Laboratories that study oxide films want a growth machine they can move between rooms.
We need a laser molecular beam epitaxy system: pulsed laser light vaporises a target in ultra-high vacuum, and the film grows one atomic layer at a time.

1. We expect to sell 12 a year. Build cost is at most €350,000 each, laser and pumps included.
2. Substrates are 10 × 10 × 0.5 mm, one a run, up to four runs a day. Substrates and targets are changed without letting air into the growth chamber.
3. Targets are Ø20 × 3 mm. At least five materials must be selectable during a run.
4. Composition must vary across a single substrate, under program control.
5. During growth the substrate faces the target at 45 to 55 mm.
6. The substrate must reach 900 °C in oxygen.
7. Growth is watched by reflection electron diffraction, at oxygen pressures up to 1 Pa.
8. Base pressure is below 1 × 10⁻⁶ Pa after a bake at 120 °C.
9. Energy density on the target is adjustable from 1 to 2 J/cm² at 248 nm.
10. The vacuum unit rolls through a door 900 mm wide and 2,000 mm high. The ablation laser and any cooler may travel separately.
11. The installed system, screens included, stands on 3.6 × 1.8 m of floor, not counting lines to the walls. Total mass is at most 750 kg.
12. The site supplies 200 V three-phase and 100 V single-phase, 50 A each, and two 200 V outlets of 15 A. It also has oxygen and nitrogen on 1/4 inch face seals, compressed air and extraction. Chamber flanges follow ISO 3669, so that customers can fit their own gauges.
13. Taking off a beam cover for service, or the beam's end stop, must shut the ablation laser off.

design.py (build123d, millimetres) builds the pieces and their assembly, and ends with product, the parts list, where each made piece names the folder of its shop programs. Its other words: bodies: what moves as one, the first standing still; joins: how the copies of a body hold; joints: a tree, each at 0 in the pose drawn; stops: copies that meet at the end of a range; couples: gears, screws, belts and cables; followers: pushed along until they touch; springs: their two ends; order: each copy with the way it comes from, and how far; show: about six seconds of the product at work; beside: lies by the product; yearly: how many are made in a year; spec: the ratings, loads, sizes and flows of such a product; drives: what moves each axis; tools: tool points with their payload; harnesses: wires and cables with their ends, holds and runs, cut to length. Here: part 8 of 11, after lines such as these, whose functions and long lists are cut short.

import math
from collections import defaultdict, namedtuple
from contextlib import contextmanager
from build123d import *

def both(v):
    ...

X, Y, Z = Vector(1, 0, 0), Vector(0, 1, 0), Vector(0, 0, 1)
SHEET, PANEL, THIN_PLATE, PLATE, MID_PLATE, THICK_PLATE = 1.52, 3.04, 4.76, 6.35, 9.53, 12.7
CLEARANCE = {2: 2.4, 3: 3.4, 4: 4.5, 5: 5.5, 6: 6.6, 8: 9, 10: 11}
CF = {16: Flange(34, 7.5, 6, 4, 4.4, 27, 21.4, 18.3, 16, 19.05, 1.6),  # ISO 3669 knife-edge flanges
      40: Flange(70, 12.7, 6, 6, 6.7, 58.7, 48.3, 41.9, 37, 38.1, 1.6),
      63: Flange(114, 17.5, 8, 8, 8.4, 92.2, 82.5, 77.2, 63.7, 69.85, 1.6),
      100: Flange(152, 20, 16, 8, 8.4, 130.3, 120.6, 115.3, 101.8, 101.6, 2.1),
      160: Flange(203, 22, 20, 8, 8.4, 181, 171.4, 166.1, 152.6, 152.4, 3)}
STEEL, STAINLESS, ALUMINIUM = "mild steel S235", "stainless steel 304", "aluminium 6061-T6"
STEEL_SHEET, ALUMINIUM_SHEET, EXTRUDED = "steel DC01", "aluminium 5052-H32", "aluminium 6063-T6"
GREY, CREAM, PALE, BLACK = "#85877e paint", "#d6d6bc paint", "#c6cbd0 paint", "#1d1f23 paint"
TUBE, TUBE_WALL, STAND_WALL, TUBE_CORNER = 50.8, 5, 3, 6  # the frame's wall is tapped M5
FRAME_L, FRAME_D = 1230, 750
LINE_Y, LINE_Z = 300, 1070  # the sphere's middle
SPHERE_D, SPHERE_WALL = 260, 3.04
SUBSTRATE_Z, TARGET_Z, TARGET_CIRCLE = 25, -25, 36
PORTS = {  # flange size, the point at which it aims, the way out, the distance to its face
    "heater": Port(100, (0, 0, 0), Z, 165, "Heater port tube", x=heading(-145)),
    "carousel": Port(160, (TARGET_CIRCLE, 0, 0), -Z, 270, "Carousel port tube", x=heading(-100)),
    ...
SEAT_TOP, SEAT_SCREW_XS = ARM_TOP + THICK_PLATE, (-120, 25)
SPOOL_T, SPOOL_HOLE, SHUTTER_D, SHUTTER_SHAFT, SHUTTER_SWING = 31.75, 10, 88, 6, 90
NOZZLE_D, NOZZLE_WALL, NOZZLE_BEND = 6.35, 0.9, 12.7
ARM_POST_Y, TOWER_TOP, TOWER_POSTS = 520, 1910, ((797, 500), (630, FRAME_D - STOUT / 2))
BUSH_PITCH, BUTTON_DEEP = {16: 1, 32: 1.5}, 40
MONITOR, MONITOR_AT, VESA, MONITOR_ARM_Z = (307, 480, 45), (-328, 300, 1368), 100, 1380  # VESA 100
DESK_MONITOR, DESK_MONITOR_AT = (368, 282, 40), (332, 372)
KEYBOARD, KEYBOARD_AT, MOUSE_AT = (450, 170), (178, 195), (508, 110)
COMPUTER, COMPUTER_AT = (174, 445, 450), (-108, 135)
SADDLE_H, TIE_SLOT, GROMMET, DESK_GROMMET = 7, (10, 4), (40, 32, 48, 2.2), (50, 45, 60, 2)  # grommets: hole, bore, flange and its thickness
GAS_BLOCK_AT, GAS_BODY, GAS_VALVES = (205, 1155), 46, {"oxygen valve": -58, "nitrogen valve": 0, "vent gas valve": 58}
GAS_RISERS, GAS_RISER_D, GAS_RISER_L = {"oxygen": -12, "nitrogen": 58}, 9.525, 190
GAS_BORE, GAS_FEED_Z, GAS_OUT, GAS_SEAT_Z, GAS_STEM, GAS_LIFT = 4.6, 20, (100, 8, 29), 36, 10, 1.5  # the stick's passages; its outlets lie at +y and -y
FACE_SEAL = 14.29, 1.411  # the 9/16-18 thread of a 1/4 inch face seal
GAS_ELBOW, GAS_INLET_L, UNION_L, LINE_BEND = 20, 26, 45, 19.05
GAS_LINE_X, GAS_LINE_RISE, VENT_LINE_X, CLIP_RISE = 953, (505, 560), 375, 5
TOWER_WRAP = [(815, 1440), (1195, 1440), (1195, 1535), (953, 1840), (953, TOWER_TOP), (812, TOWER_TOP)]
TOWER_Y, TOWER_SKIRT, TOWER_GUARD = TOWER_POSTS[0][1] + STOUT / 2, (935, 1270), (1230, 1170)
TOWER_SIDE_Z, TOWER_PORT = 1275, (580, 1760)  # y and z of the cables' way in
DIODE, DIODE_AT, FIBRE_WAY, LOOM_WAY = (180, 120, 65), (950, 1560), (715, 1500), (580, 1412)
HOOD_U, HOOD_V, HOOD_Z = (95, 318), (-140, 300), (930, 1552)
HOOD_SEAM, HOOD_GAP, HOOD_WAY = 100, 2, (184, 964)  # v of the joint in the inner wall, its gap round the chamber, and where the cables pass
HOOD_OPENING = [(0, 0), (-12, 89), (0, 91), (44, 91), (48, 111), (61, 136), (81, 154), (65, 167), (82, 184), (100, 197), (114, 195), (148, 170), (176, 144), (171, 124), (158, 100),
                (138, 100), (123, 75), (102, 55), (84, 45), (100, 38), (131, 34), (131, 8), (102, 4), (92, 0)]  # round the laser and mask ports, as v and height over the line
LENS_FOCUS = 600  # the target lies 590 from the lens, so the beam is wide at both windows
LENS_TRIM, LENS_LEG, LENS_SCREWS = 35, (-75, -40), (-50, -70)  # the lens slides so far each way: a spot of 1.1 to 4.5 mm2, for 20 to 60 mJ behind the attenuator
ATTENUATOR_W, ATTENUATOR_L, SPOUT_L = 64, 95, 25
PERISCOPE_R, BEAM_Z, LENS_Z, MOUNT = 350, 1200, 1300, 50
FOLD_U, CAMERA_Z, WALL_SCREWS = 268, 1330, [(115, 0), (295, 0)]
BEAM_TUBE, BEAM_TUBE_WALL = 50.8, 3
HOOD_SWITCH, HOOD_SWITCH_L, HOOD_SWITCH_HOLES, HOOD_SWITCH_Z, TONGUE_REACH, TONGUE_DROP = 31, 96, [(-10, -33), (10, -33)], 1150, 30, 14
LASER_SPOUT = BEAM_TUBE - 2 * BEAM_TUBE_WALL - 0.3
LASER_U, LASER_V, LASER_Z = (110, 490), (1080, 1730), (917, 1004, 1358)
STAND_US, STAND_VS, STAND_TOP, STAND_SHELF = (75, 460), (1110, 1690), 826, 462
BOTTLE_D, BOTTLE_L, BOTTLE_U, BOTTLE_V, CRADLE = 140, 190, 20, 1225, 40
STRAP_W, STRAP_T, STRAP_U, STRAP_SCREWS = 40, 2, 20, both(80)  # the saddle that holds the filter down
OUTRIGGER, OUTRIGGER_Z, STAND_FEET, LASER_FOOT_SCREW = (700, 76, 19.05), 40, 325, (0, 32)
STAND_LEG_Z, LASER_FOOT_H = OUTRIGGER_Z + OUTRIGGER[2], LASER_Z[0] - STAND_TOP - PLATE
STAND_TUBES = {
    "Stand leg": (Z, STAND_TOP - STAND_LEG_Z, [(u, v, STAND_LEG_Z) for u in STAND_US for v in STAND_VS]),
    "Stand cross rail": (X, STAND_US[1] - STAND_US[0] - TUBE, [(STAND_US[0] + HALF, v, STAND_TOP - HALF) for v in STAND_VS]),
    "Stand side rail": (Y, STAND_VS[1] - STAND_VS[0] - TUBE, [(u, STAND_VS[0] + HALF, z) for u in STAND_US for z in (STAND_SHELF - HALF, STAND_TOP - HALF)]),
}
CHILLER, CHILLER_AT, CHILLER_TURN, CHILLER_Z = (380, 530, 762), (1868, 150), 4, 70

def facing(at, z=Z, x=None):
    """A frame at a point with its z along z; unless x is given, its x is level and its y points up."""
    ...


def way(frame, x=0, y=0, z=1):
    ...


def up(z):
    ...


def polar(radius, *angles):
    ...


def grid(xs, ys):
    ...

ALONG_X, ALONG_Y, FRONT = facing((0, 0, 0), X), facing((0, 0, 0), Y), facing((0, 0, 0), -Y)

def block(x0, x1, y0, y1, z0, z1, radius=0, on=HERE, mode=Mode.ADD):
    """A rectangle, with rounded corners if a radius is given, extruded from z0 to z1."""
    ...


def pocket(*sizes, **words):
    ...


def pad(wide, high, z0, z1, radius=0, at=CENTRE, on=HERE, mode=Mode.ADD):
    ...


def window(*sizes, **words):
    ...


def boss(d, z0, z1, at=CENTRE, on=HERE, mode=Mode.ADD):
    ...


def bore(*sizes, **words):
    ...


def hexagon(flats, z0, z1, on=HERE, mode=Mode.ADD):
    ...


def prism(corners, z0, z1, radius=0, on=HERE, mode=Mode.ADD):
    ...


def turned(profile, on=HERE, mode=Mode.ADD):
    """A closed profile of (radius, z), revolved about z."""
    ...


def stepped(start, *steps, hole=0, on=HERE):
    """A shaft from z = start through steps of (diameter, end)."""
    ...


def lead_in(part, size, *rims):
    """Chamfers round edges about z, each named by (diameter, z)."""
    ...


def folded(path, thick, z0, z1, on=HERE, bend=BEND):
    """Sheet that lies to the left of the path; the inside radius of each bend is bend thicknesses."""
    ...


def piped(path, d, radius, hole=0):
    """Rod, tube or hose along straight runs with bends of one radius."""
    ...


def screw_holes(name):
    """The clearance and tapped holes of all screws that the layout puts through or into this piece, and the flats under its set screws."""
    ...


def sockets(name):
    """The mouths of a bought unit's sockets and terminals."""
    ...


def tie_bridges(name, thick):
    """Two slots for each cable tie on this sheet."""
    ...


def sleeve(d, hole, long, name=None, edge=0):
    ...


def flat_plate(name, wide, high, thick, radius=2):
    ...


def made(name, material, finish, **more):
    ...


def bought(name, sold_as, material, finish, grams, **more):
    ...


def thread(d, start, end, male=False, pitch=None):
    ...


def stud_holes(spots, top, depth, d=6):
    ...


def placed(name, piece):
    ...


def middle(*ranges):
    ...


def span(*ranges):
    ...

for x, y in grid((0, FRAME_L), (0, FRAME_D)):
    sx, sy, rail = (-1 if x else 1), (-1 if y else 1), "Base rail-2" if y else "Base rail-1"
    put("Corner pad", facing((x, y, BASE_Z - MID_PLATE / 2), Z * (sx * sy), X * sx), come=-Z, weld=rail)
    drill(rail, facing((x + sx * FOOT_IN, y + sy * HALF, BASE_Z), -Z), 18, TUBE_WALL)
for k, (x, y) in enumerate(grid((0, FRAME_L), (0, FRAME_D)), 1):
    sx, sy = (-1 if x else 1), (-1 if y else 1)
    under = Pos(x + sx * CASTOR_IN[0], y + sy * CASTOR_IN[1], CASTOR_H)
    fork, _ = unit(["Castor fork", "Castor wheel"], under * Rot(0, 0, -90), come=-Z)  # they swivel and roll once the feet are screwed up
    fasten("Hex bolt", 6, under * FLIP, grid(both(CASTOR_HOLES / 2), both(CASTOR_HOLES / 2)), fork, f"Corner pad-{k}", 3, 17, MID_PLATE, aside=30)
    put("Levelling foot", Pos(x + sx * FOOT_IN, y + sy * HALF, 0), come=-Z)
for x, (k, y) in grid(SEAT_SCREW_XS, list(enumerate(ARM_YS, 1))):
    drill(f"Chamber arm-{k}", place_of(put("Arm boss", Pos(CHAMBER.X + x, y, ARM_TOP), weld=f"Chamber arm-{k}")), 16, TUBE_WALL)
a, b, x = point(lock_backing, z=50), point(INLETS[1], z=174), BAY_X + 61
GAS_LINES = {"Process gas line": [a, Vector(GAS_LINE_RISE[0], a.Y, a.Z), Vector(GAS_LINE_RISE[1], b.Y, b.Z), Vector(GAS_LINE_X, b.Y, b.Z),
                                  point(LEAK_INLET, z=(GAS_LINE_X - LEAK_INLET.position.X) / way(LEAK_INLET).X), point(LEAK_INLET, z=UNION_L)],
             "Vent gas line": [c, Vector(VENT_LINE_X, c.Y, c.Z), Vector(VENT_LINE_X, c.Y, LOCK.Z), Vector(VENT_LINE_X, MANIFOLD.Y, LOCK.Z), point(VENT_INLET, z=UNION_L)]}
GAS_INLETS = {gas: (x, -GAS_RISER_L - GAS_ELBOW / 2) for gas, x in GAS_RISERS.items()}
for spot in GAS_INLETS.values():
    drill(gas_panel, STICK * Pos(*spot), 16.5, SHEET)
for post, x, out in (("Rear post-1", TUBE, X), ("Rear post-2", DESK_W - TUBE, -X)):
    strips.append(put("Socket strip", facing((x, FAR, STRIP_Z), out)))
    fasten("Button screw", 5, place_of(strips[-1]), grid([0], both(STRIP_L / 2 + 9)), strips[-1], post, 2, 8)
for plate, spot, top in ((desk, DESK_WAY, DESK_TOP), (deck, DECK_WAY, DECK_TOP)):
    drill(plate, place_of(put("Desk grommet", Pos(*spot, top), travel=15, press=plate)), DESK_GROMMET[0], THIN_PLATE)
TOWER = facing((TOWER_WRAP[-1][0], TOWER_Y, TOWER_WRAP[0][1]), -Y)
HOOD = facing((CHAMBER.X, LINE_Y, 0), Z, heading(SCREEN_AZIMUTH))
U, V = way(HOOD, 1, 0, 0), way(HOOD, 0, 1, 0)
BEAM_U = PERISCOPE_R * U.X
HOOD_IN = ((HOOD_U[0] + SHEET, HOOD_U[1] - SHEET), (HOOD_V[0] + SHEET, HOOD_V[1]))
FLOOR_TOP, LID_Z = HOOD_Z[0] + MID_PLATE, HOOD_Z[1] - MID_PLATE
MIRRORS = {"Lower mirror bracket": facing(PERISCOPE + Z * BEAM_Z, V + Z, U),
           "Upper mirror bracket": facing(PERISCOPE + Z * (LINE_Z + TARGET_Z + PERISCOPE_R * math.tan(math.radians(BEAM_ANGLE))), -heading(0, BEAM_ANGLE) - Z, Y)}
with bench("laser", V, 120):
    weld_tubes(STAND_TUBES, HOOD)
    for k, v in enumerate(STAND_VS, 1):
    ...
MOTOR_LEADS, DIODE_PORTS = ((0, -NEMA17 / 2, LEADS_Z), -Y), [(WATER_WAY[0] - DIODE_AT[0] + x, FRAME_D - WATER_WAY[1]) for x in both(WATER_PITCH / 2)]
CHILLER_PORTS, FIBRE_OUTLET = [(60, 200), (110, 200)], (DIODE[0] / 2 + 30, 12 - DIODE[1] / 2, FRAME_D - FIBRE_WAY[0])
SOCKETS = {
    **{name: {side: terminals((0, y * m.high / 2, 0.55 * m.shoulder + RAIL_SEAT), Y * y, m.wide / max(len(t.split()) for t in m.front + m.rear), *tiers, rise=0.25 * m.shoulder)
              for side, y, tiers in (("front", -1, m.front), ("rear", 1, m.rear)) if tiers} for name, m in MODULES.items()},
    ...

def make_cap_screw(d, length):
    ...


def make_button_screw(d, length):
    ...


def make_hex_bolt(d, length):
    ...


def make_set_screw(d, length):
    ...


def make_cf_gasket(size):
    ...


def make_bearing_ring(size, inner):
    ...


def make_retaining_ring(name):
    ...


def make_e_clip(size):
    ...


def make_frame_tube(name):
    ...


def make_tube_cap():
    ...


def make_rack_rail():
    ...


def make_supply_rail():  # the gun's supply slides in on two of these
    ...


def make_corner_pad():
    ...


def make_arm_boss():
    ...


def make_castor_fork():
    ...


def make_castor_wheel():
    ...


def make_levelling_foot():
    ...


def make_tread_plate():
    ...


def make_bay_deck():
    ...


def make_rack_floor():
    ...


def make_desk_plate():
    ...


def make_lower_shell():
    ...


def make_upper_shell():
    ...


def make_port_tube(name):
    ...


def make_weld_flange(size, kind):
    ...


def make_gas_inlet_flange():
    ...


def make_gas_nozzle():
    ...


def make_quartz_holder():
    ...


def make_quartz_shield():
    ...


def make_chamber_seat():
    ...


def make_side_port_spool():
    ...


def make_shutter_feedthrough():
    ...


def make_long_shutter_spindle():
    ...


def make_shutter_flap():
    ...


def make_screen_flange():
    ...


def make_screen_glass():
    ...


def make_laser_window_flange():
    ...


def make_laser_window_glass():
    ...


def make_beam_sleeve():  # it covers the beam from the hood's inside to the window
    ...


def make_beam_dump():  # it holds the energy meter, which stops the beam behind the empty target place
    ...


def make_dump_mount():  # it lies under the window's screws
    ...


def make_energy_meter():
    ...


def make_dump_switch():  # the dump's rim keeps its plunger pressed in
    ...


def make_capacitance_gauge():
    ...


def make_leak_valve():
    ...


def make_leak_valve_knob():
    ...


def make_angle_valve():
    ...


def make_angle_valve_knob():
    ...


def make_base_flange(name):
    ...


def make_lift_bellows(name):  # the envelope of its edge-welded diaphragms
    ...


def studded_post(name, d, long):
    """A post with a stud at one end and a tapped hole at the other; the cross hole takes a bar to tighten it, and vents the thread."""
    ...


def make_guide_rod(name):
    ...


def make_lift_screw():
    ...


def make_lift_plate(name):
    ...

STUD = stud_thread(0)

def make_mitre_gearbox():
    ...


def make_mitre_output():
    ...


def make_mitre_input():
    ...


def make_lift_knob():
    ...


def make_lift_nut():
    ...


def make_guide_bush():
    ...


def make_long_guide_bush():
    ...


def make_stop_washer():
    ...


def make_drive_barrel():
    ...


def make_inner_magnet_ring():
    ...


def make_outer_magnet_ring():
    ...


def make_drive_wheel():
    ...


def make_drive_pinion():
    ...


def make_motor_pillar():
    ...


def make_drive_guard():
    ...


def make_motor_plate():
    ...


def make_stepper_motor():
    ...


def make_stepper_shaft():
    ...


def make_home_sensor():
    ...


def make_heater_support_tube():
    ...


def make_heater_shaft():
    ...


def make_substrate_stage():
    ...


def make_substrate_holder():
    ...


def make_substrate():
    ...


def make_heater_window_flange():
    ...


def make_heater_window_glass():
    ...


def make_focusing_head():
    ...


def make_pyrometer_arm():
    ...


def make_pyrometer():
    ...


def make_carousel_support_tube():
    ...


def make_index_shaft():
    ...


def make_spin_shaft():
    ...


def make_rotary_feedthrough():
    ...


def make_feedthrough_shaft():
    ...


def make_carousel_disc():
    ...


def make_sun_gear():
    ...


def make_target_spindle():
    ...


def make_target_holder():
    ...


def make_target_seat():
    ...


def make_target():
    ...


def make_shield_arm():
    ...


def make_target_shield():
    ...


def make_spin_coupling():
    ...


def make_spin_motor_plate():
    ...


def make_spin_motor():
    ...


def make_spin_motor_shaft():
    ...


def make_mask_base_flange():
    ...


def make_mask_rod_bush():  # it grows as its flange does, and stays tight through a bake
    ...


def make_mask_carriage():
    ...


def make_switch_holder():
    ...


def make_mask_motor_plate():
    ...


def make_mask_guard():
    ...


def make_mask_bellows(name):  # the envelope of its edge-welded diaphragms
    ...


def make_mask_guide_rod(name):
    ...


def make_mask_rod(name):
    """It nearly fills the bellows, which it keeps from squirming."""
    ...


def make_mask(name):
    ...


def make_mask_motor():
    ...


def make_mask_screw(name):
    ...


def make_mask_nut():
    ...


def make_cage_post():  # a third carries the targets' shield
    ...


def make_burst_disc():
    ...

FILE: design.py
@bought("Tie mount", "saddle for cable ties, 26 x 14, to screw or bond on", "PA6", "black plastic", 1.4)
def make_tie_mount():
    with BuildPart() as part:
        block(-6, 20, -7, 7, 0, 3, 2)
        pad(12, 14, 0, SADDLE_H, 2)
        window(5.5, 14, 2.5, 5)
        screw_holes("Tie mount")
    return part.part


@bought("Pendant socket", "socket box for the hand console, 12 pins", "PA6", "black plastic", 90)
def make_pendant_socket():
    with BuildPart() as part:
        pad(46, 46, 0, 28, 4)
        boss(16, 23, 40, [(0, 14)], FRONT)
        boss(16, -10, 0)
        screw_holes("Pendant socket")
    return part.part


# ---- Gas, air and water
GAS_STICK = "gas stick with three hand diaphragm valves, a 0.25 bar relief valve on the vent outlet and two face seal bulkhead elbows, 1/4 inch, 316L"


@bought("Gas valve block", GAS_STICK, "stainless steel 316L", "stainless", 1970,
        threads=[thread(GAS_STEM, (x, 0, GAS_BODY), (x, 0, GAS_SEAT_Z + 2)) for x in GAS_VALVES.values()]
        + [thread(16, (*spot, 0), (*spot, -10), True, BUSH_PITCH[16]) for spot in GAS_INLETS.values()]
        + [thread(FACE_SEAL[0], (*spot, -10), (*spot, 4.8 - GAS_INLET_L), True, FACE_SEAL[1]) for spot in GAS_INLETS.values()])
def make_gas_valve_block():
    """Oxygen and nitrogen pass a valve each to the upper outlet; nitrogen passes the third to the lower one."""
    (oxygen, nitrogen, vent), (end, side, level) = GAS_VALVES.values(), GAS_OUT
    risers = grid(GAS_RISERS.values(), [GAS_FEED_Z])
    ways = [(oxygen, GAS_RISERS["oxygen"], [(0, GAS_FEED_Z)]), (nitrogen, vent, [(0, GAS_FEED_Z)]), (oxygen, end, [(side, level)]), (vent, end, [(-side, level)])]
    with BuildPart() as part:
        pad(175, 70, 0, 12, 4)
        pad(40, 46, 12, GAS_BODY, 4, grid(GAS_VALVES.values(), [0]))
        boss(GAS_RISER_D, 0, GAS_RISER_L, risers, FRONT)
        for passage in ways:
            boss(NOZZLE_D, *passage, ALONG_X)
        stepped(side, (5, 16), (14, 45), on=FRONT * Pos(end - 11, level))  # relief valve
        pad(GAS_ELBOW, GAS_ELBOW, 0, GAS_FEED_Z + 9, 2, GAS_INLETS.values())
        for spot in GAS_INLETS.values():  # face seal 1/4 male with its bead
            stepped(0.4 - GAS_INLET_L, (12.2, 4.8 - GAS_INLET_L), (FACE_SEAL[0], -10), (16, 0), on=Pos(*spot))
            with Locations((*spot, 0.8 - GAS_INLET_L)):
                Torus(7.85 / 2, 0.8)
        bore(GAS_BORE - 0.1, -GAS_INLET_L, GAS_FEED_Z + 3, GAS_INLETS.values())
        bore(GAS_BORE, -3, GAS_RISER_L + GAS_ELBOW / 2 + 3, risers, FRONT)
        for start, stop_at, spot in ways:
            bore(GAS_BORE - 0.1, start - 3, stop_at + 3, spot, ALONG_X)
        bore(GAS_BORE - 0.2, GAS_FEED_Z, GAS_SEAT_Z, grid(GAS_VALVES.values(), [0]))
        bore(GAS_BORE - 0.2, level, GAS_SEAT_Z, [(oxygen, side), (nitrogen, side), (vent, -side)])
        bore(22, GAS_SEAT_Z, GAS_SEAT_Z + 2, grid(GAS_VALVES.values(), [0]))
        bore(GAS_STEM, GAS_SEAT_Z, GAS_BODY, grid(GAS_VALVES.values(), [0]))
        screw_holes("Gas valve block")
    return part.part

@bought("Gas valve knob", GAS_STICK, "aluminium", "stainless", 50, threads=[thread(GAS_STEM, GAS_SEAT_Z + 2, GAS_BODY, True)])
def make_gas_valve_knob():
    with BuildPart() as part:
        stepped(GAS_SEAT_Z, (GAS_STEM, GAS_BODY + 0.5), (34, 68))
        lead_in(part, 2, (34, 68))
        bore(6, GAS_BODY + 10, 68, polar(18.5, *range(15, 360, 45)))
    return part.part


@bought("Face seal union", "face seal union 1/4 with two weld glands, nuts and nickel gasket, 316L", "stainless steel 316L", "stainless", 55)
def make_face_seal_union():
    with BuildPart() as part:
        boss(NOZZLE_D, 0, UNION_L)
        hexagon(15.88, 8, 15)
        boss(FACE_SEAL[0], 15, 17)
        hexagon(19.05, 17, UNION_L - 8)
        bore(GAS_BORE, 0, UNION_L)
    return part.part


def make_gas_line(name):
    with BuildPart() as part:
        piped([corner - GAS_LINES[name][0] for corner in GAS_LINES[name]], NOZZLE_D, LINE_BEND, NOZZLE_D - 2 * NOZZLE_WALL)
    return part.part


for name in GAS_LINES:
    made(name, "stainless steel 316L", "polished stainless")


@bought("Line clip", "nylon P-clip for 6.35 tube, M4", "PA6", "black plastic", 1, flexible=True)
def make_line_clip():
    with BuildPart() as part:
        boss(2 * CLIP_RISE - 0.5, -6, 6, [(0, CLIP_RISE)], ALONG_X)
        block(-6, 6, -19, 0, 0, 2)
        bore(NOZZLE_D, -6, 6, [(0, CLIP_RISE)], ALONG_X)
        screw_holes("Line clip")
    return part.part


@bought("Air regulator", "air filter regulator G1/8, 0.5 to 8 bar, with gauge, bracket, push-in inlet and tee for 6 mm hose", "aluminium", "grey paint", 260)
def make_air_regulator():
    upright, ports = up(30) * ALONG_Y, SOCKETS["Air regulator"]
    with BuildPart() as part:
        block(-20, 20, -20, 78, 0, 2, 3)
        pad(40, 40, 2, 50, 4)
        stepped(-85, (10, -75), (32, 0), (28, 55), on=upright)  # drain, bowl and knob
        boss(36, 50, 66)  # gauge
        for name, long in (("in", 16), ("lock gate", 18), ("main gate", 40)):
            boss(12 if name == "lock gate" else 13, -long, 0, on=ports[name].mouth)
        screw_holes("Air regulator")
    return part.part


@bought("Flow switch", "water flow switch, reed contact closes over 1 l/min, 24 V, push-in fittings for 8 mm hose", "PPS-GF40", "black plastic", 120)
def make_flow_switch():
    with BuildPart() as part:
        pad(30, 64, 0, 40, 3)
        stepped(-50, (14, 50), on=up(20) * ALONG_Y)
        bore(6, -50, 50, on=up(20) * ALONG_Y)
        screw_holes("Flow switch")
    return part.part


# ---- Screens and computer
@bought("Monitor arm", "monitor arm for slotted profile, VESA 100, 8 kg", "aluminium", "aluminium", 1300)
def make_monitor_arm():
    x, y = MONITOR_AT[0], MONITOR_AT[1] + MONITOR[2] - ARM_POST_Y
    knuckles = [Vector(-30, 0), Vector(-95, -10), Vector(x, y + 30)]
    with BuildPart() as part:
        block(-6, 0, -15, 15, -52, 52)
        block(-30, -6, -10, 10, -32, 32)
        for a, b in zip(knuckles, knuckles[1:]):
            block(0, (b - a).length, -10, 10, -29, 29, on=facing(a, Z, b - a))
        block(48, 56, -10, 10, -26, -22, on=facing(a, Z, b - a), mode=Mode.SUBTRACT)  # slot for a cable tie
        boss(34, -33, 33, [(k.X, k.Y) for k in knuckles])
        block(x - 12, x + 12, y + 4, y + 30, -25, 25)
        block(x - 58, x + 58, y, y + 4, -58, 58)
        screw_holes("Monitor arm")
    return part.part


TALL_SCREEN, DESK_SCREEN, TOWER_PC = "LCD monitor 22 inch, 100 V 25 W, VESA 100", "LCD monitor 15 inch on foot, 100 V 20 W", "tower computer 100 V 300 W"
BEZEL, DESK_PICTURE, DESK_MONITOR_RISE = 19, (250, 200), 30


@bought("Monitor", TALL_SCREEN, "ABS", "#0c0e1c plastic", 3000)
def make_monitor():
    wide, high, deep = MONITOR
    with BuildPart() as part:
        pad(wide, high, -18, 0, 3)
        pad(wide - 90, high - 120, -deep, -18, 25)
        window(wide - 2 * BEZEL, high - 2 * BEZEL, -3, 0)
        sockets("Monitor")
        screw_holes("Monitor")
    return part.part


@bought("Monitor screen", TALL_SCREEN, "acrylic", "#2a6ed0 plastic", 400)
def make_monitor_screen():
    with BuildPart() as part:
        pad(MONITOR[0] - 2 * BEZEL, MONITOR[1] - 2 * BEZEL, -3, -1)
    return part.part


@bought("Desk monitor", DESK_SCREEN, "ABS", "#14161f plastic", 2900)
def make_desk_monitor():
    wide, high, deep = DESK_MONITOR
    with BuildPart() as part:
        pad(wide, high, -deep, 0, 4, [(0, DESK_MONITOR_RISE + high / 2)])
        window(*DESK_PICTURE, -3, 0, at=[(0, DESK_MONITOR_RISE + high / 2 + 14)])
        block(-40, 40, 8, 150, -deep - 25, -deep + 5)
        block(-wide / 2, wide / 2, -140, 20, -14, 0, 15, FRONT)
        sockets("Desk monitor")
    return part.part


@bought("Desk monitor screen", DESK_SCREEN, "acrylic", "#c4ecf8 plastic", 200)
def make_desk_monitor_screen():
    with BuildPart() as part:
        pad(*DESK_PICTURE, -3, -1, at=[(0, DESK_MONITOR_RISE + DESK_MONITOR[1] / 2 + 14)])
    return part.part


@bought("Keyboard", "USB keyboard", "ABS", "#262e34 plastic", 650)
def make_keyboard():
    with BuildPart() as part:
        pad(*KEYBOARD, 0, 14, 10)
        pad(16, 16, 14, 20, at=[(19 * (column - 10.5), 19 * row - 58) for column, row in grid(range(22), range(6)) if column not in (14, 18)])
    return part.part


@bought("Mouse", "USB mouse", "ABS", "#1c2a34 plastic", 90)
def make_mouse():
    with BuildPart() as part:
        for z, wide, long in ((0, 30, 55), (14, 32, 58), (28, 25, 44), (36, 9, 17)):
            with BuildSketch(Plane.XY.offset(z)):
                Ellipse(wide, long)
        loft()
    return part.part


@bought("Computer", TOWER_PC, "steel", "#292d30 paint", 9000)
def make_computer():
    wide, deep, high = COMPUTER
    with BuildPart() as part:
        with BuildSketch(Plane.YZ):
            with BuildLine():
                Polyline((14, high - 4), (14, 0), (deep, 0), (deep, high))
                ThreePointArc((deep, high), (deep / 2, high + 10), (14, high - 4))
            make_face()
        extrude(amount=wide / 2, both=True)
        fillet(part.edges().filter_by(GeomType.CIRCLE), 12)
        pocket(-48, 48, deep - 190, deep - 25, high - 8, high + 20, 14)  # tray in the top
        block(11 - wide / 2, wide / 2 - 11, 255, high - 16, -16, -1, 14, FRONT)  # drive bays
        pad(64, 28, high - 8, high + 2, 13, [(0, 42)])  # oval cap behind the bezel
        for x in (-wide / 2, wide / 2 - 0.8):  # seams of the side covers
            pocket(30, deep - 8, 10, high - 22, x, x + 0.8, 7, on=ALONG_X)
            block(31.5, deep - 9.5, 11.5, high - 23.5, x, x + 0.8, 5.5, ALONG_X)
        sockets("Computer")
    return part.part


@bought("Computer bezel", TOWER_PC, "ABS", "#c8d0dc plastic", 300)
def make_computer_bezel():
    half, high = COMPUTER[0] / 2, COMPUTER[2]
    with BuildPart() as part:
        prism([(22 - half, 4), (half - 22, 4), (half - 18, 215), (half, 270), (half, high), (-half, high), (-half, 270), (18 - half, 215)], -14, 0, 18, FRONT)
        pocket(11 - half, half - 11, 255, high - 16, -14, 0, 14, on=FRONT)
        bore(12, -2, 0, [(0, 235)], FRONT)
    return part.part


# ---- Tower
def on_tower(corners):
    return [(x - TOWER.position.X, z - TOWER.position.Z) for x, z in corners]


@made("Tower front", ALUMINIUM_SHEET, "#2c2e36 paint")
def make_tower_front():
    left, (skirt_x, skirt_z) = TOWER_POSTS[0][0] - 16, TOWER_SKIRT
    with BuildPart() as part:
        prism(on_tower([(left, skirt_z), TOWER_SKIRT, (skirt_x, TOWER_WRAP[0][1]), *TOWER_WRAP[1:5], (left, TOWER_TOP)]), -PANEL, 0)
        screw_holes("Tower front")
    return part.part


@made("Tower wrap", ALUMINIUM_SHEET, BLACK)
def make_tower_wrap():
    with BuildPart() as part:
        folded(on_tower(TOWER_WRAP), SHEET, TOWER_Y + PANEL - FRAME_D + 0.5, 0)
        tie_bridges("Tower wrap", SHEET)
        screw_holes("Tower wrap")
    return part.part


@made("Tower side", ALUMINIUM_SHEET, BLACK)
def make_tower_side():
    low, high = (z - TOWER.position.Z for z in (TOWER_SIDE_Z, TOWER_TOP - SHEET))
    with BuildPart() as part:
        block(low, high, TOWER_Y + PANEL - FRAME_D + 0.5, 0, 0, SHEET)
        screw_holes("Tower side")
    return part.part


@made("Tower back", ALUMINIUM_SHEET, BLACK)
def make_tower_back():
    left, (guard_x, guard_z) = TOWER_POSTS[1][0] - 16, TOWER_GUARD
    with BuildPart() as part:
        prism(on_tower([(left, guard_z), TOWER_GUARD, (guard_x, TOWER_WRAP[0][1]), *TOWER_WRAP[2:5], (left, TOWER_TOP)]), -PANEL, 0)
        tie_bridges("Tower back", PANEL)
        screw_holes("Tower back")
    return part.part


@made("Tower spacer", ALUMINIUM, "aluminium")
def make_tower_spacer():
    return sleeve(19.05, 0, FRAME_D - TOWER_Y - PANEL, "Tower spacer")


@bought("Diode laser", "fibre-coupled diode laser 808 nm, 120 W light, water cooled, 300 W", "aluminium", "aluminium", 3200)
def make_diode_laser():
    with BuildPart() as part:
        pad(*DIODE[:2], 0, DIODE[2], 5)
        boss(16, DIODE[0] / 2, FIBRE_OUTLET[0], [FIBRE_OUTLET[1:]], ALONG_X)
        boss(14, DIODE[1] / 2, DIODE[1] / 2 + 20, DIODE_PORTS, FRONT)  # push-in fittings
        bore(6, 0, DIODE[1] / 2 + 20, DIODE_PORTS, FRONT)
        bore(5.5, DIODE_PORTS[0][0], DIODE_PORTS[1][0], [(-4, DIODE_PORTS[0][1])], ALONG_X)
        screw_holes("Diode laser")
    return part.part


@bought("Thermal cut-out", "bimetal thermal cut-out with M4 stud and potted leads, opens at 40 C, 10 A", "brass", "nickel", 9, threads=[thread(4, 0, -6, True)])
def make_thermal_cut_out():
    with BuildPart() as part:
        stepped(-6, (4, 0), (15, 12), (7, 16))
        hexagon(17, 0, 4)
    return part.part


# ---- Optics hood
@made("Hood post", STAINLESS, "stainless", threads=STUD)
def make_hood_post():
    return studded_post("Hood post", 22.225, HOOD_Z[0] - SEAT_TOP)


@made("Hood floor", ALUMINIUM, "black anodised")
def make_hood_floor():
    with BuildPart() as part:
        block(*HOOD_IN[0], *HOOD_IN[1], 0, MID_PLATE, 3)
        bore(CF[160].tube + 12, 0, MID_PLATE, [(TARGET_CIRCLE * U.X, TARGET_CIRCLE * V.X)])
        pocket(0, PORTS["screen"].long + SPOOL_T / 2 + 5, -5, 5, 0, MID_PLATE, 4.9)  # the screen shutter's spindle
        screw_holes("Hood floor")
    return part.part


@made("Hood lid", ALUMINIUM, "black anodised")
def make_hood_lid():
    with BuildPart() as part:
        block(*HOOD_IN[0], *HOOD_IN[1], 0, MID_PLATE, 3)
        screw_holes("Hood lid")
    return part.part


@made("Optics plate", ALUMINIUM, "black anodised")
def make_optics_plate():
    with BuildPart() as part:
        block(*HOOD_IN[0], 0, *span(HOOD_Z), -MID_PLATE, 0)
        bore(BEAM_TUBE + 0.6, -MID_PLATE, 0, [(BEAM_U, BEAM_Z - HOOD_Z[0])])
        screw_holes("Optics plate")
    return part.part


@made("Hood cover", ALUMINIUM_SHEET, BLACK)
def make_hood_cover():
    with BuildPart() as part:
        folded([(HOOD_U[0], HOOD_V[0]), (HOOD_U[1], HOOD_V[0]), (HOOD_U[1], HOOD_V[1] + MID_PLATE)], SHEET, 0, *span(HOOD_Z))
        screw_holes("Hood cover")
    return part.part


def hood_inner_wall(name, start, end):
    """One half of the wall toward the chamber, cut to the sphere and its ports."""
    low, high = (z - LINE_Z for z in HOOD_Z)
    well = math.sqrt((CF[160].tube / 2) ** 2 - (HOOD_U[0] - TARGET_CIRCLE * U.X) ** 2) + HOOD_GAP
    with BuildPart() as part:
        block(start, end, low, high, 0, SHEET, on=ALONG_X)
        if start == HOOD_SEAM:  # under the ports the halves part at the carousel's tube
            block(TARGET_CIRCLE * V.X, HOOD_SEAM, low, 60, 0, SHEET, on=ALONG_X)
        else:
            pocket(TARGET_CIRCLE * V.X, HOOD_SEAM, low, 60, 0, SHEET, on=ALONG_X)
        bore(2 * (math.sqrt((SPHERE_D / 2) ** 2 - HOOD_U[0] ** 2) + HOOD_GAP), 0, SHEET, on=ALONG_X)
        window(2 * well, -low, 0, SHEET, at=[(TARGET_CIRCLE * V.X, low / 2)], on=ALONG_X)
        prism(HOOD_OPENING, 0, SHEET, on=ALONG_X, mode=Mode.SUBTRACT)
        screw_holes(name)
    return part.part


@made("Hood inner sheet", ALUMINIUM_SHEET, BLACK)
def make_hood_inner_sheet():
    return hood_inner_wall("Hood inner sheet", HOOD_IN[1][0] + 0.5, HOOD_SEAM)


@made("Hood baffle", ALUMINIUM_SHEET, BLACK)
def make_hood_baffle():
    return hood_inner_wall("Hood baffle", HOOD_SEAM, HOOD_V[1] + MID_PLATE)


def mirror_bracket(name):
    """Its leg lies against the side of the mirror's mount, its foot on the optics plate."""
    side = HOOD.inverse() * MIRRORS[name] * Pos(MOUNT / 2, 0)
    at, along = Vector(side.position.X, side.position.Y), Z.cross(way(side, 1, 0, 0))
    at, along = (at + way(side, PANEL, 0, 0), along) if along.Y > 0 else (at, -along)
    corner = at + along * ((HOOD_V[1] - PANEL - at.Y) / along.Y)
    with BuildPart() as part:
        folded([tuple(at - along * 32)[:2], tuple(corner)[:2], (310, corner.Y)], PANEL, -32, 32)
        screw_holes(name)
    return part.part


@made("Lower mirror bracket", ALUMINIUM_SHEET, "black anodised")
def make_lower_mirror_bracket():
    return mirror_bracket("Lower mirror bracket")


@made("Upper mirror bracket", ALUMINIUM_SHEET, "black anodised")
def make_upper_mirror_bracket():
    return mirror_bracket("Upper mirror bracket")


MIRROR, LENS = "kinematic mirror mount with 248 nm mirror 38.1", f"fused silica plano-convex lens 38.1, f {LENS_FOCUS}, in cell"


@bought("Mirror mount", MIRROR, "aluminium", "black anodised", 130)
def make_mirror_mount():
    with BuildPart() as part:
        pad(MOUNT, MOUNT, -24, -3, 3)
        bore(38.1, -6, 0)
        boss(9, -34, -24, [(-17, 17), (17, -17)])  # adjusters
        screw_holes("Mirror mount")
    return part.part


@bought("Laser mirror", MIRROR, "quartz glass", "chrome", 15)
def make_laser_mirror():
    with BuildPart() as part:
        boss(38.1, -6, 0)
    return part.part


@made("Lens shelf", ALUMINIUM_SHEET, "black anodised")
def make_lens_shelf():  # its slotted leg stands beside the beam
    reach, (left, right) = HOOD_V[1] - BEAM_U, LENS_LEG
    foot = LENS_SCREWS[1] - LENS_TRIM - 10
    with BuildPart() as part:
        folded([(reach, foot), (reach, 0), (10, 0)], PANEL, left, right, ALONG_X)
        prism([(right, 10), (-32, -10), (-10, -32), (34, -32), (34, 36), (right, 36)], -PANEL, 0)
        bore(36, -PANEL, 0)
        window(CLEARANCE[5], 2 * LENS_TRIM - span(LENS_SCREWS)[0] + CLEARANCE[5], -reach, PANEL - reach, 2.7, [tuple(middle(LENS_LEG, LENS_SCREWS))], FRONT)
        screw_holes("Lens shelf")
    return part.part


@bought("Lens cell", LENS, "aluminium", "black anodised", 40)
def make_lens_cell():
    return sleeve(60, 38.1, 9, "Lens cell")


@bought("Lens", LENS, "quartz glass", "clear", 10)
def make_lens():
    return sleeve(38.1, 0, 4)


@made("Fold mirror stand", ALUMINIUM_SHEET, "black anodised")
def make_fold_mirror_stand():
    drop = FLOOR_TOP - LINE_Z - SUBSTRATE_Z
    with BuildPart() as part:
        folded([(38, 38), (-38, -38), (-38, drop), (8, drop)], PANEL, -40, 40, FRONT)
        screw_holes("Fold mirror stand")
    return part.part


@bought("Fold mirror", "front surface mirror 96 x 90 x 3", "glass", "chrome", 65)
def make_fold_mirror():
    return flat_plate("Fold mirror", 96, 90, 3, 0)


@made("Camera hanger", ALUMINIUM_SHEET, "black anodised")
def make_camera_hanger():
    with BuildPart() as part:
        folded([(62, 0), (22, 0), (22, CAMERA_Z + 50 - LID_Z)], PANEL, -20, 20, ALONG_X)
        screw_holes("Camera hanger")
    return part.part


@bought("Hood switch", "tongue-operated safety switch 31 x 96 with gland, 2 NC", "PA6-GF30", "red plastic", 120)
def make_hood_switch():
    half = HOOD_SWITCH / 2
    with BuildPart() as part:
        block(-half, half, -HOOD_SWITCH_L, 0, 0, HOOD_SWITCH, 2)
        boss(20, HOOD_SWITCH_L, HOOD_SWITCH_L + 20, [(0, half)], FRONT)
        window(4.5, 17.5, -8, half, at=[(-TONGUE_DROP, half)], on=ALONG_X)
        bore(8, 8, HOOD_SWITCH, HOOD_SWITCH_HOLES)
        screw_holes("Hood switch")
    return part.part


@bought("Hood switch tongue", "actuator tongue 16 x 3 on a foot, tapped M4", STAINLESS, "stainless", 40)
def make_hood_switch_tongue():
    with BuildPart() as part:
        pad(36, 16, 0, 5, 3)
        pad(3, 16, 5, TONGUE_REACH + 22)
        window(9, 8, -2, 2, 1, [(0, TONGUE_REACH + 14)], ALONG_X)
        screw_holes("Hood switch tongue")
    return part.part


@bought("RHEED camera", "CCD camera with 16 mm lens, power over Ethernet, 3 W", "aluminium", "black anodised", 260)
def make_rheed_camera():
    with BuildPart() as part:
        boss(34, 0, 45)
        pad(44, 44, 45, 105, 3)
        sockets("RHEED camera")
        screw_holes("RHEED camera")
    return part.part


# ---- Ablation laser
for name in STAND_TUBES:
    made(name, STEEL, BLACK)


@made("Stand top", STEEL, "#c4c6c4 paint")
def make_stand_top():
    wide, deep = span(STAND_US, STAND_VS)
    return flat_plate("Stand top", wide + TUBE, deep + TUBE, PLATE, 4)


@made("Stand outrigger", STEEL, BLACK, threads=stud_holes(grid(both(STAND_FEET), [0]), OUTRIGGER[2], OUTRIGGER[2], 16))
def make_stand_outrigger():
    with BuildPart() as part:
        pad(*OUTRIGGER[:2], 0, OUTRIGGER[2], 20)
        bore(16, 0, OUTRIGGER[2], grid(both(STAND_FEET), [0]))  # M16
    return part.part


@made("Stand shelf", STEEL, BLACK)
def make_stand_shelf():
    with BuildPart() as part:
        block(-15, STAND_US[1] - BOTTLE_U + 15, *both(STRAP_SCREWS[1] + 8), 0, THIN_PLATE, 8)
        pocket(-3, 108, *both(CRADLE / 2), 0, THIN_PLATE, 2)  # the filter lies in this slot
        screw_holes("Stand shelf")
    return part.part


@bought("Filter saddle", "two-screw pipe saddle clip 140, strip 40 x 2", "steel", BLACK, 250)
def make_filter_saddle():
    with BuildPart() as part:
        with BuildSketch(Plane.YZ):
            Rectangle(2 * STRAP_SCREWS[1] + 15, STRAP_T, align=(Align.CENTER, Align.MIN))
            for d, mode in ((BOTTLE_D + 2 * STRAP_T, Mode.ADD), (BOTTLE_D, Mode.SUBTRACT)):
                SlotCenterToCenter(2 * BOTTLE_RISE, d, 90, mode=mode)
            Rectangle(2 * BOTTLE_D, 2 * BOTTLE_D, align=(Align.CENTER, Align.MAX), mode=Mode.SUBTRACT)
        extrude(amount=STRAP_W / 2, both=True)
        screw_holes("Filter saddle")
    return part.part


@bought("Halogen filter", "halogen filter canister for the laser's exhaust, 140 x 190", "steel", "#5a2c24 paint", 2400)
def make_halogen_filter():
    with BuildPart() as part:
        turned([(0, 0), (BOTTLE_D / 2, 0), (BOTTLE_D / 2, 95), (52, 130), (18, 165), (12, BOTTLE_L), (0, BOTTLE_L)])
        bore(6, 0, BOTTLE_L)  # the way through its charge
    return part.part


@bought("Laser foot", "bolt-down levelling mount 80 x 85 with M10 stud, 300 kg", "steel", "zinc steel", 900, threads=[thread(10, LASER_FOOT_H, LASER_FOOT_H + 15, True)])
def make_laser_foot():
    with BuildPart() as part:
        stepped(0, (80, 6), (48, LASER_FOOT_H - 28), (24, LASER_FOOT_H - 12), (52, LASER_FOOT_H), (10, LASER_FOOT_H + 15))
        screw_holes("Laser foot")
    return part.part


EXCIMER = "KrF excimer laser 248 nm, 200 mJ, 20 Hz, 200 V 1500 W"
LASER_W, LASER_L = span(LASER_U, LASER_V)
LASER_BASE_H, LASER_H = (z - LASER_Z[0] for z in LASER_Z[1:])


@bought("Laser base", EXCIMER, "steel", "#6c6c4c paint", 30000)
def make_laser_base():
    with BuildPart() as part:
        block(0, LASER_W, 0, LASER_L, 0, LASER_BASE_H, 6)
        screw_holes("Laser base")
    return part.part


@bought("Laser cabinet", EXCIMER, "steel", "#383a44 paint", 55000)
def make_laser_cabinet():
    with BuildPart() as part:
        block(0, LASER_W, 0, LASER_L, LASER_BASE_H, LASER_H, 6)
        block(LASER_W, LASER_W + 25, 8, 52, -32, 16, 4)  # gas valve
        block(LASER_W, LASER_W + 3, 14, 46, 16, LASER_BASE_H + 20)
        stepped(LASER_W + 25, (30, LASER_W + 45), (54, LASER_W + 92), on=ALONG_X * Pos(30, -8))
        stepped(0, (LASER_SPOUT, SPOUT_L), hole=32, on=FRONT * Pos(BEAM_U - LASER_U[0], BEAM_Z - LASER_Z[0]))
        sockets("Laser cabinet")
    return part.part


@bought("Laser panel", EXCIMER, "PC", "white plastic", 100)
def make_laser_panel():
    with BuildPart() as part:
        block(LASER_W - 78, LASER_W - 10, LASER_H - 155, LASER_H - 13, 0, 4, 4, FRONT)
        boss(16, 4, 10, grid([LASER_W - 44], [LASER_H - 45 - 40 * k for k in range(3)]), FRONT)
    return part.part


@bought("Attenuator", "variable beam attenuator 248 nm, passes 10 to 30%, closed case with beam trap", "aluminium", "black anodised", 650)
def make_attenuator():
    with BuildPart() as part:
        stepped(0, (BEAM_TUBE, ATTENUATOR_L), (LASER_SPOUT, ATTENUATOR_L + SPOUT_L))
        pad(ATTENUATOR_W, ATTENUATOR_W, SPOUT_L, ATTENUATOR_L, 4)
        boss(30, 0, ATTENUATOR_W / 2 + 12, on=up((SPOUT_L + ATTENUATOR_L) / 2) * ALONG_Y)  # dial
        bore(BEAM_TUBE - 2 * BEAM_TUBE_WALL, 0, SPOUT_L + 1)
        bore(32, 0, ATTENUATOR_L + SPOUT_L)
        screw_holes("Attenuator")
    return part.part


@made("Beam tube", ALUMINIUM, "black anodised")
def make_beam_tube():
    return sleeve(BEAM_TUBE, BEAM_TUBE - 2 * BEAM_TUBE_WALL, LASER_V[0] - ATTENUATOR_L - HOOD_V[1], "Beam tube")


# ---- Chiller
COOLER = "air-cooled water chiller 1 kW on castors, 200 V 10 A"


@bought("Chiller", COOLER, "steel", "#cfccbe paint", 44000)
def make_chiller():
    wide, deep, high = CHILLER
    with BuildPart() as part:
        block(0, wide, 0, deep, CHILLER_Z, high, 10)
        window(22, 78, 0, 14, 10, [(122, 520)], ALONG_X)  # grip
        boss(14, -deep - 20, -deep, CHILLER_PORTS, FRONT)  # push-in fittings
    return part.part


@bought("Chiller lid", COOLER, "steel", "#d2dce0 paint", 2000)
def make_chiller_lid():
    wide, deep, high = CHILLER
    with BuildPart() as part:
        block(-4, wide + 4, -4, deep + 4, high + 6, high + 36, 30)
        fillet(part.edges().group_by(Axis.Z)[-1], 26)
        block(12, wide - 12, 12, deep - 12, high, high + 6, 14)  # leaves a seam all round
    return part.part


@bought("Chiller base", COOLER, "steel", BLACK, 5000)
def make_chiller_base():
    wide, deep, _ = CHILLER
    with BuildPart() as part:
        block(12, wide - 12, -3, deep - 12, CHILLER_Z - 3, CHILLER_Z)
        block(12, wide - 12, CHILLER_Z - 3, 372, 0, 6, 8, FRONT)  # air filter
        window(wide - 60, 6, 4, 6, at=grid([wide / 2], range(100, 360, 14)), on=FRONT)
        block(115, 225, 668, 718, 0, 4, 3, FRONT)  # display
        pocket(150, 212, 688, 706, 3, 4, on=FRONT)
        for x, y in grid((38, wide - 38), (38, deep - 90)):
            pad(40, 44, 24, CHILLER_Z - 3, 8, [(x, y)])
            boss(54, x - 13, x + 13, [(y - 14, 27)], ALONG_X)
    return part.part


if __name__ == "__main__":
    assembly = Compound(children=[
        *placed("Base rail", make_frame_tube("Base rail")),  # Base rail
        *placed("Front left post", make_frame_tube("Front left post")),  # Front left post
        *placed("Front right post", make_frame_tube("Front right post")),  # Front right post
        *placed("Rear post", make_frame_tube("Rear post")),  # Rear post
        *placed("Bay post", make_frame_tube("Bay post")),  # Bay post
        *placed("Bay rail", make_frame_tube("Bay rail")),  # Bay rail
        *placed("Cross rail", make_frame_tube("Cross rail")),  # Cross rail
        *placed("Desk front rail", make_frame_tube("Desk front rail")),  # Desk front rail
        *placed("Desk rear rail", make_frame_tube("Desk rear rail")),  # Desk rear rail
        *placed("Desk side rail", make_frame_tube("Desk side rail")),  # Desk side rail
        *placed("Chamber post", make_frame_tube("Chamber post")),  # Chamber post
        *placed("Chamber arm", make_frame_tube("Chamber arm")),  # Chamber arm
        *placed("Tube cap", make_tube_cap()),  # Tube cap
        *placed("Rack rail", make_rack_rail()),  # Rack rail
        *placed("Supply rail", make_supply_rail()),  # Supply rail
        *placed("Corner pad", make_corner_pad()),  # Corner pad
        *placed("Castor fork", make_castor_fork()),  # Castor fork
        *placed("Castor wheel", make_castor_wheel()),  # Castor wheel
        *placed("Hex bolt M6x20", make_hex_bolt(6, 20)),  # Hex bolt M6x20
        *placed("Levelling foot", make_levelling_foot()),  # Levelling foot
        *placed("Arm boss", make_arm_boss()),  # Arm boss
        *placed("Tread plate", make_tread_plate()),  # Tread plate
        *placed("Button screw M5x10", make_button_screw(5, 10)),  # Button screw M5x10
        *placed("Bay deck", make_bay_deck()),  # Bay deck
        *placed("Rack floor", make_rack_floor()),  # Rack floor
        *placed("Button screw M4x8", make_button_screw(4, 8)),  # Button screw M4x8
        *placed("Desk plate", make_desk_plate()),  # Desk plate
        *placed("Lower shell", make_lower_shell()),  # Lower shell
        *placed("Upper shell", make_upper_shell()),  # Upper shell
        *placed("Heater port tube", make_port_tube("Heater port tube")),  # Heater port tube
        *placed("Carousel port tube", make_port_tube("Carousel port tube")),  # Carousel port tube
        *placed("View port tube", make_port_tube("View port tube")),  # View port tube
        *placed("Screen port tube", make_port_tube("Screen port tube")),  # Screen port tube
        *placed("Pump port tube", make_port_tube("Pump port tube")),  # Pump port tube
        *placed("Transfer port tube", make_port_tube("Transfer port tube")),  # Transfer port tube
        *placed("Laser port tube", make_port_tube("Laser port tube")),  # Laser port tube
        *placed("Power port tube", make_port_tube("Power port tube")),  # Power port tube
        *placed("Long mask port tube", make_port_tube("Long mask port tube")),  # Long mask port tube
        *placed("Short mask port tube", make_port_tube("Short mask port tube")),  # Short mask port tube
        *placed("Gauge port tube", make_port_tube("Gauge port tube")),  # Gauge port tube
        *placed("Small port tube", make_port_tube("Small port tube")),  # Small port tube
        *placed("Chamber seat", make_chamber_seat()),  # Chamber seat
        *placed("CF100 tapped flange", make_weld_flange(100, "tapped")),  # CF100 tapped flange
        *placed("CF160 tapped flange", make_weld_flange(160, "tapped")),  # CF160 tapped flange
        *placed("CF100 through flange", make_weld_flange(100, "through")),  # CF100 through flange
        *placed("CF63 through flange", make_weld_flange(63, "through")),  # CF63 through flange
        *placed("CF63 tapped flange", make_weld_flange(63, "tapped")),  # CF63 tapped flange
        *placed("CF40 tapped flange", make_weld_flange(40, "tapped")),  # CF40 tapped flange
        *placed("CF16 tapped flange", make_weld_flange(16, "tapped")),  # CF16 tapped flange
        *placed("Burst disc", make_burst_disc()),  # Burst disc
        *placed("Gas inlet flange", make_gas_inlet_flange()),  # Gas inlet flange
        *placed("Gas nozzle", make_gas_nozzle()),  # Gas nozzle
        *placed("Quartz holder", make_quartz_holder()),  # Quartz holder
        *placed("Quartz shield", make_quartz_shield()),  # Quartz shield
        *placed("Bore ring 47", make_retaining_ring("Bore ring 47")),  # Bore ring 47
        *placed("CF63 gasket", make_cf_gasket(63)),  # CF63 gasket
        *placed("Laser window flange", make_laser_window_flange()),  # Laser window flange
        *placed("Laser window glass", make_laser_window_glass()),  # Laser window glass
        *placed("Hex bolt M8x30", make_hex_bolt(8, 30)),  # Hex bolt M8x30
        *placed("Beam sleeve", make_beam_sleeve()),  # Beam sleeve
        *placed("Set screw M4x5", make_set_screw(4, 5)),  # Set screw M4x5
        *placed("Dump mount", make_dump_mount()),  # Dump mount
        *placed("Cap screw M8x35", make_cap_screw(8, 35)),  # Cap screw M8x35
        *placed("Beam dump", make_beam_dump()),  # Beam dump
        *placed("Energy meter", make_energy_meter()),  # Energy meter
        *placed("Button screw M6x12", make_button_screw(6, 12)),  # Button screw M6x12
        *placed("Cap screw M5x12", make_cap_screw(5, 12)),  # Cap screw M5x12
        *placed("Dump switch", make_dump_switch()),  # Dump switch
        *placed("Button screw M4x16", make_button_screw(4, 16)),  # Button screw M4x16
        *placed("Hex bolt M8x25", make_hex_bolt(8, 25)),  # Hex bolt M8x25
        *placed("CF100 gasket", make_cf_gasket(100)),  # CF100 gasket
        *placed("Side port spool", make_side_port_spool()),  # Side port spool
        *placed("Shutter feedthrough", make_shutter_feedthrough()),  # Shutter feedthrough
        *placed("Long shutter spindle", make_long_shutter_spindle()),  # Long shutter spindle
        *placed("Shutter flap", make_shutter_flap()),  # Shutter flap
        *placed("Button screw M3x6", make_button_screw(3, 6)),  # Button screw M3x6
        *placed("Screen flange", make_screen_flange()),  # Screen flange
        *placed("Screen glass", make_screen_glass()),  # Screen glass
        *placed("Hex bolt M8x65", make_hex_bolt(8, 65)),  # Hex bolt M8x65
        *placed("CF16 gasket", make_cf_gasket(16)),  # CF16 gasket
        *placed("Capacitance gauge", make_capacitance_gauge()),  # Capacitance gauge
        *placed("Cap screw M4x12", make_cap_screw(4, 12)),  # Cap screw M4x12
        *placed("Leak valve", make_leak_valve()),  # Leak valve
        *placed("Leak valve knob", make_leak_valve_knob()),  # Leak valve knob
        *placed("Angle valve", make_angle_valve()),  # Angle valve
        *placed("Angle valve knob", make_angle_valve_knob()),  # Angle valve knob
        *placed("Heater base flange", make_base_flange("substrate lift")),  # Heater base flange
        *placed("Heater bellows", make_lift_bellows("substrate lift")),  # Heater bellows
        *placed("Lift plate", make_lift_plate("substrate lift")),  # Lift plate
        *placed("Heater support tube", make_heater_support_tube()),  # Heater support tube
        *placed("Lift nut", make_lift_nut()),  # Lift nut
        *placed("Heater guide rod", make_guide_rod("substrate lift")),  # Heater guide rod
        *placed("Long guide bush", make_long_guide_bush()),  # Long guide bush
        *placed("Mitre gearbox", make_mitre_gearbox()),  # Mitre gearbox
        *placed("Mitre output", make_mitre_output()),  # Mitre output
        *placed("Mitre input", make_mitre_input()),  # Mitre input
        *placed("Lift screw", make_lift_screw()),  # Lift screw
        *placed("Lift knob", make_lift_knob()),  # Lift knob
        *placed("Stop washer", make_stop_washer()),  # Stop washer
        *placed("Cap screw M5x20", make_cap_screw(5, 20)),  # Cap screw M5x20

        *placed("CF40 gasket", make_cf_gasket(40)),  # CF40 gasket
        *placed("Drive barrel", make_drive_barrel()),  # Drive barrel
        *placed("Heater shaft", make_heater_shaft()),  # Heater shaft
        *placed("Inner magnet ring", make_inner_magnet_ring()),  # Inner magnet ring
        *placed("Set screw M3x5", make_set_screw(3, 5)),  # Set screw M3x5
        *placed("Bearing 6804 inner ring", make_bearing_ring("6804", True)),  # Bearing 6804 inner ring
        *placed("Bearing 6804 outer ring", make_bearing_ring("6804", False)),  # Bearing 6804 outer ring
        *placed("Shaft ring 20", make_retaining_ring("Shaft ring 20")),  # Shaft ring 20
        *placed("Cap screw M6x20", make_cap_screw(6, 20)),  # Cap screw M6x20
        *placed("Drive wheel", make_drive_wheel()),  # Drive wheel
        *placed("Bearing 6807 inner ring", make_bearing_ring("6807", True)),  # Bearing 6807 inner ring
        *placed("Bearing 6807 outer ring", make_bearing_ring("6807", False)),  # Bearing 6807 outer ring
        *placed("Outer magnet ring", make_outer_magnet_ring()),  # Outer magnet ring
        *placed("Shaft ring 35", make_retaining_ring("Shaft ring 35")),  # Shaft ring 35
        *placed("Motor pillar", make_motor_pillar()),  # Motor pillar
        *placed("Drive guard", make_drive_guard()),  # Drive guard
        *placed("Motor plate", make_motor_plate()),  # Motor plate
        *placed("Stepper motor", make_stepper_motor()),  # Stepper motor
        *placed("Stepper shaft", make_stepper_shaft()),  # Stepper shaft
        *placed("Cap screw M3x10", make_cap_screw(3, 10)),  # Cap screw M3x10
        *placed("Drive pinion", make_drive_pinion()),  # Drive pinion
        *placed("Home sensor", make_home_sensor()),  # Home sensor
        *placed("Bore ring 32", make_retaining_ring("Bore ring 32")),  # Bore ring 32
        *placed("Substrate stage", make_substrate_stage()),  # Substrate stage
        *placed("Substrate holder", make_substrate_holder()),  # Substrate holder
        *placed("Substrate", make_substrate()),  # Substrate
        *placed("Heater window flange", make_heater_window_flange()),  # Heater window flange
        *placed("Heater window glass", make_heater_window_glass()),  # Heater window glass
        *placed("Focusing head", make_focusing_head()),  # Focusing head
        *placed("Pyrometer arm", make_pyrometer_arm()),  # Pyrometer arm
        *placed("Pyrometer", make_pyrometer()),  # Pyrometer
        *placed("CF160 gasket", make_cf_gasket(160)),  # CF160 gasket
        *placed("Carousel base flange", make_base_flange("target lift")),  # Carousel base flange
        *placed("Carousel bellows", make_lift_bellows("target lift")),  # Carousel bellows
        *placed("Carousel support tube", make_carousel_support_tube()),  # Carousel support tube
        *placed("Carousel guide rod", make_guide_rod("target lift")),  # Carousel guide rod
        *placed("Index shaft", make_index_shaft()),  # Index shaft
        *placed("Shield arm", make_shield_arm()),  # Shield arm
        *placed("Carousel disc", make_carousel_disc()),  # Carousel disc
        *placed("Bearing 688 inner ring", make_bearing_ring("688", True)),  # Bearing 688 inner ring
        *placed("Bearing 688 outer ring", make_bearing_ring("688", False)),  # Bearing 688 outer ring
        *placed("Rotary feedthrough", make_rotary_feedthrough()),  # Rotary feedthrough
        *placed("Feedthrough shaft", make_feedthrough_shaft()),  # Feedthrough shaft
        *placed("Spin shaft", make_spin_shaft()),  # Spin shaft
        *placed("Sun gear", make_sun_gear()),  # Sun gear
        *placed("Target spindle", make_target_spindle()),  # Target spindle
        *placed("Bearing 685 inner ring", make_bearing_ring("685", True)),  # Bearing 685 inner ring
        *placed("Bearing 685 outer ring", make_bearing_ring("685", False)),  # Bearing 685 outer ring
        *placed("E-clip 3.2", make_e_clip(3.2)),  # E-clip 3.2
        *placed("Target holder", make_target_holder()),  # Target holder
        *placed("Target seat", make_target_seat()),  # Target seat
        *placed("Target", make_target()),  # Target
        *placed("Cage post", make_cage_post()),  # Cage post
        *placed("Target shield", make_target_shield()),  # Target shield
        *placed("Spin coupling", make_spin_coupling()),  # Spin coupling
        *placed("Spin motor plate", make_spin_motor_plate()),  # Spin motor plate
        *placed("Spin motor", make_spin_motor()),  # Spin motor
        *placed("Spin motor shaft", make_spin_motor_shaft()),  # Spin motor shaft
        *placed("Mask base flange", make_mask_base_flange()),  # Mask base flange
        *placed("Mask rod bush", make_mask_rod_bush()),  # Mask rod bush
        *placed("Long mask bellows", make_mask_bellows("long mask")),  # Long mask bellows
        *placed("Long mask guide rod", make_mask_guide_rod("long mask")),  # Long mask guide rod
        *placed("Switch holder", make_switch_holder()),  # Switch holder
        *placed("Mask carriage", make_mask_carriage()),  # Mask carriage
        *placed("Long mask rod", make_mask_rod("long mask")),  # Long mask rod
        *placed("Guide bush", make_guide_bush()),  # Guide bush
        *placed("Mask nut", make_mask_nut()),  # Mask nut
        *placed("Mask motor plate", make_mask_motor_plate()),  # Mask motor plate
        *placed("Mask motor", make_mask_motor()),  # Mask motor
        *placed("Long mask screw", make_mask_screw("long mask")),  # Long mask screw
        *placed("Long mask", make_mask("long mask")),  # Long mask
        *placed("Mask guard", make_mask_guard()),  # Mask guard
        *placed("Short mask bellows", make_mask_bellows("short mask")),  # Short mask bellows
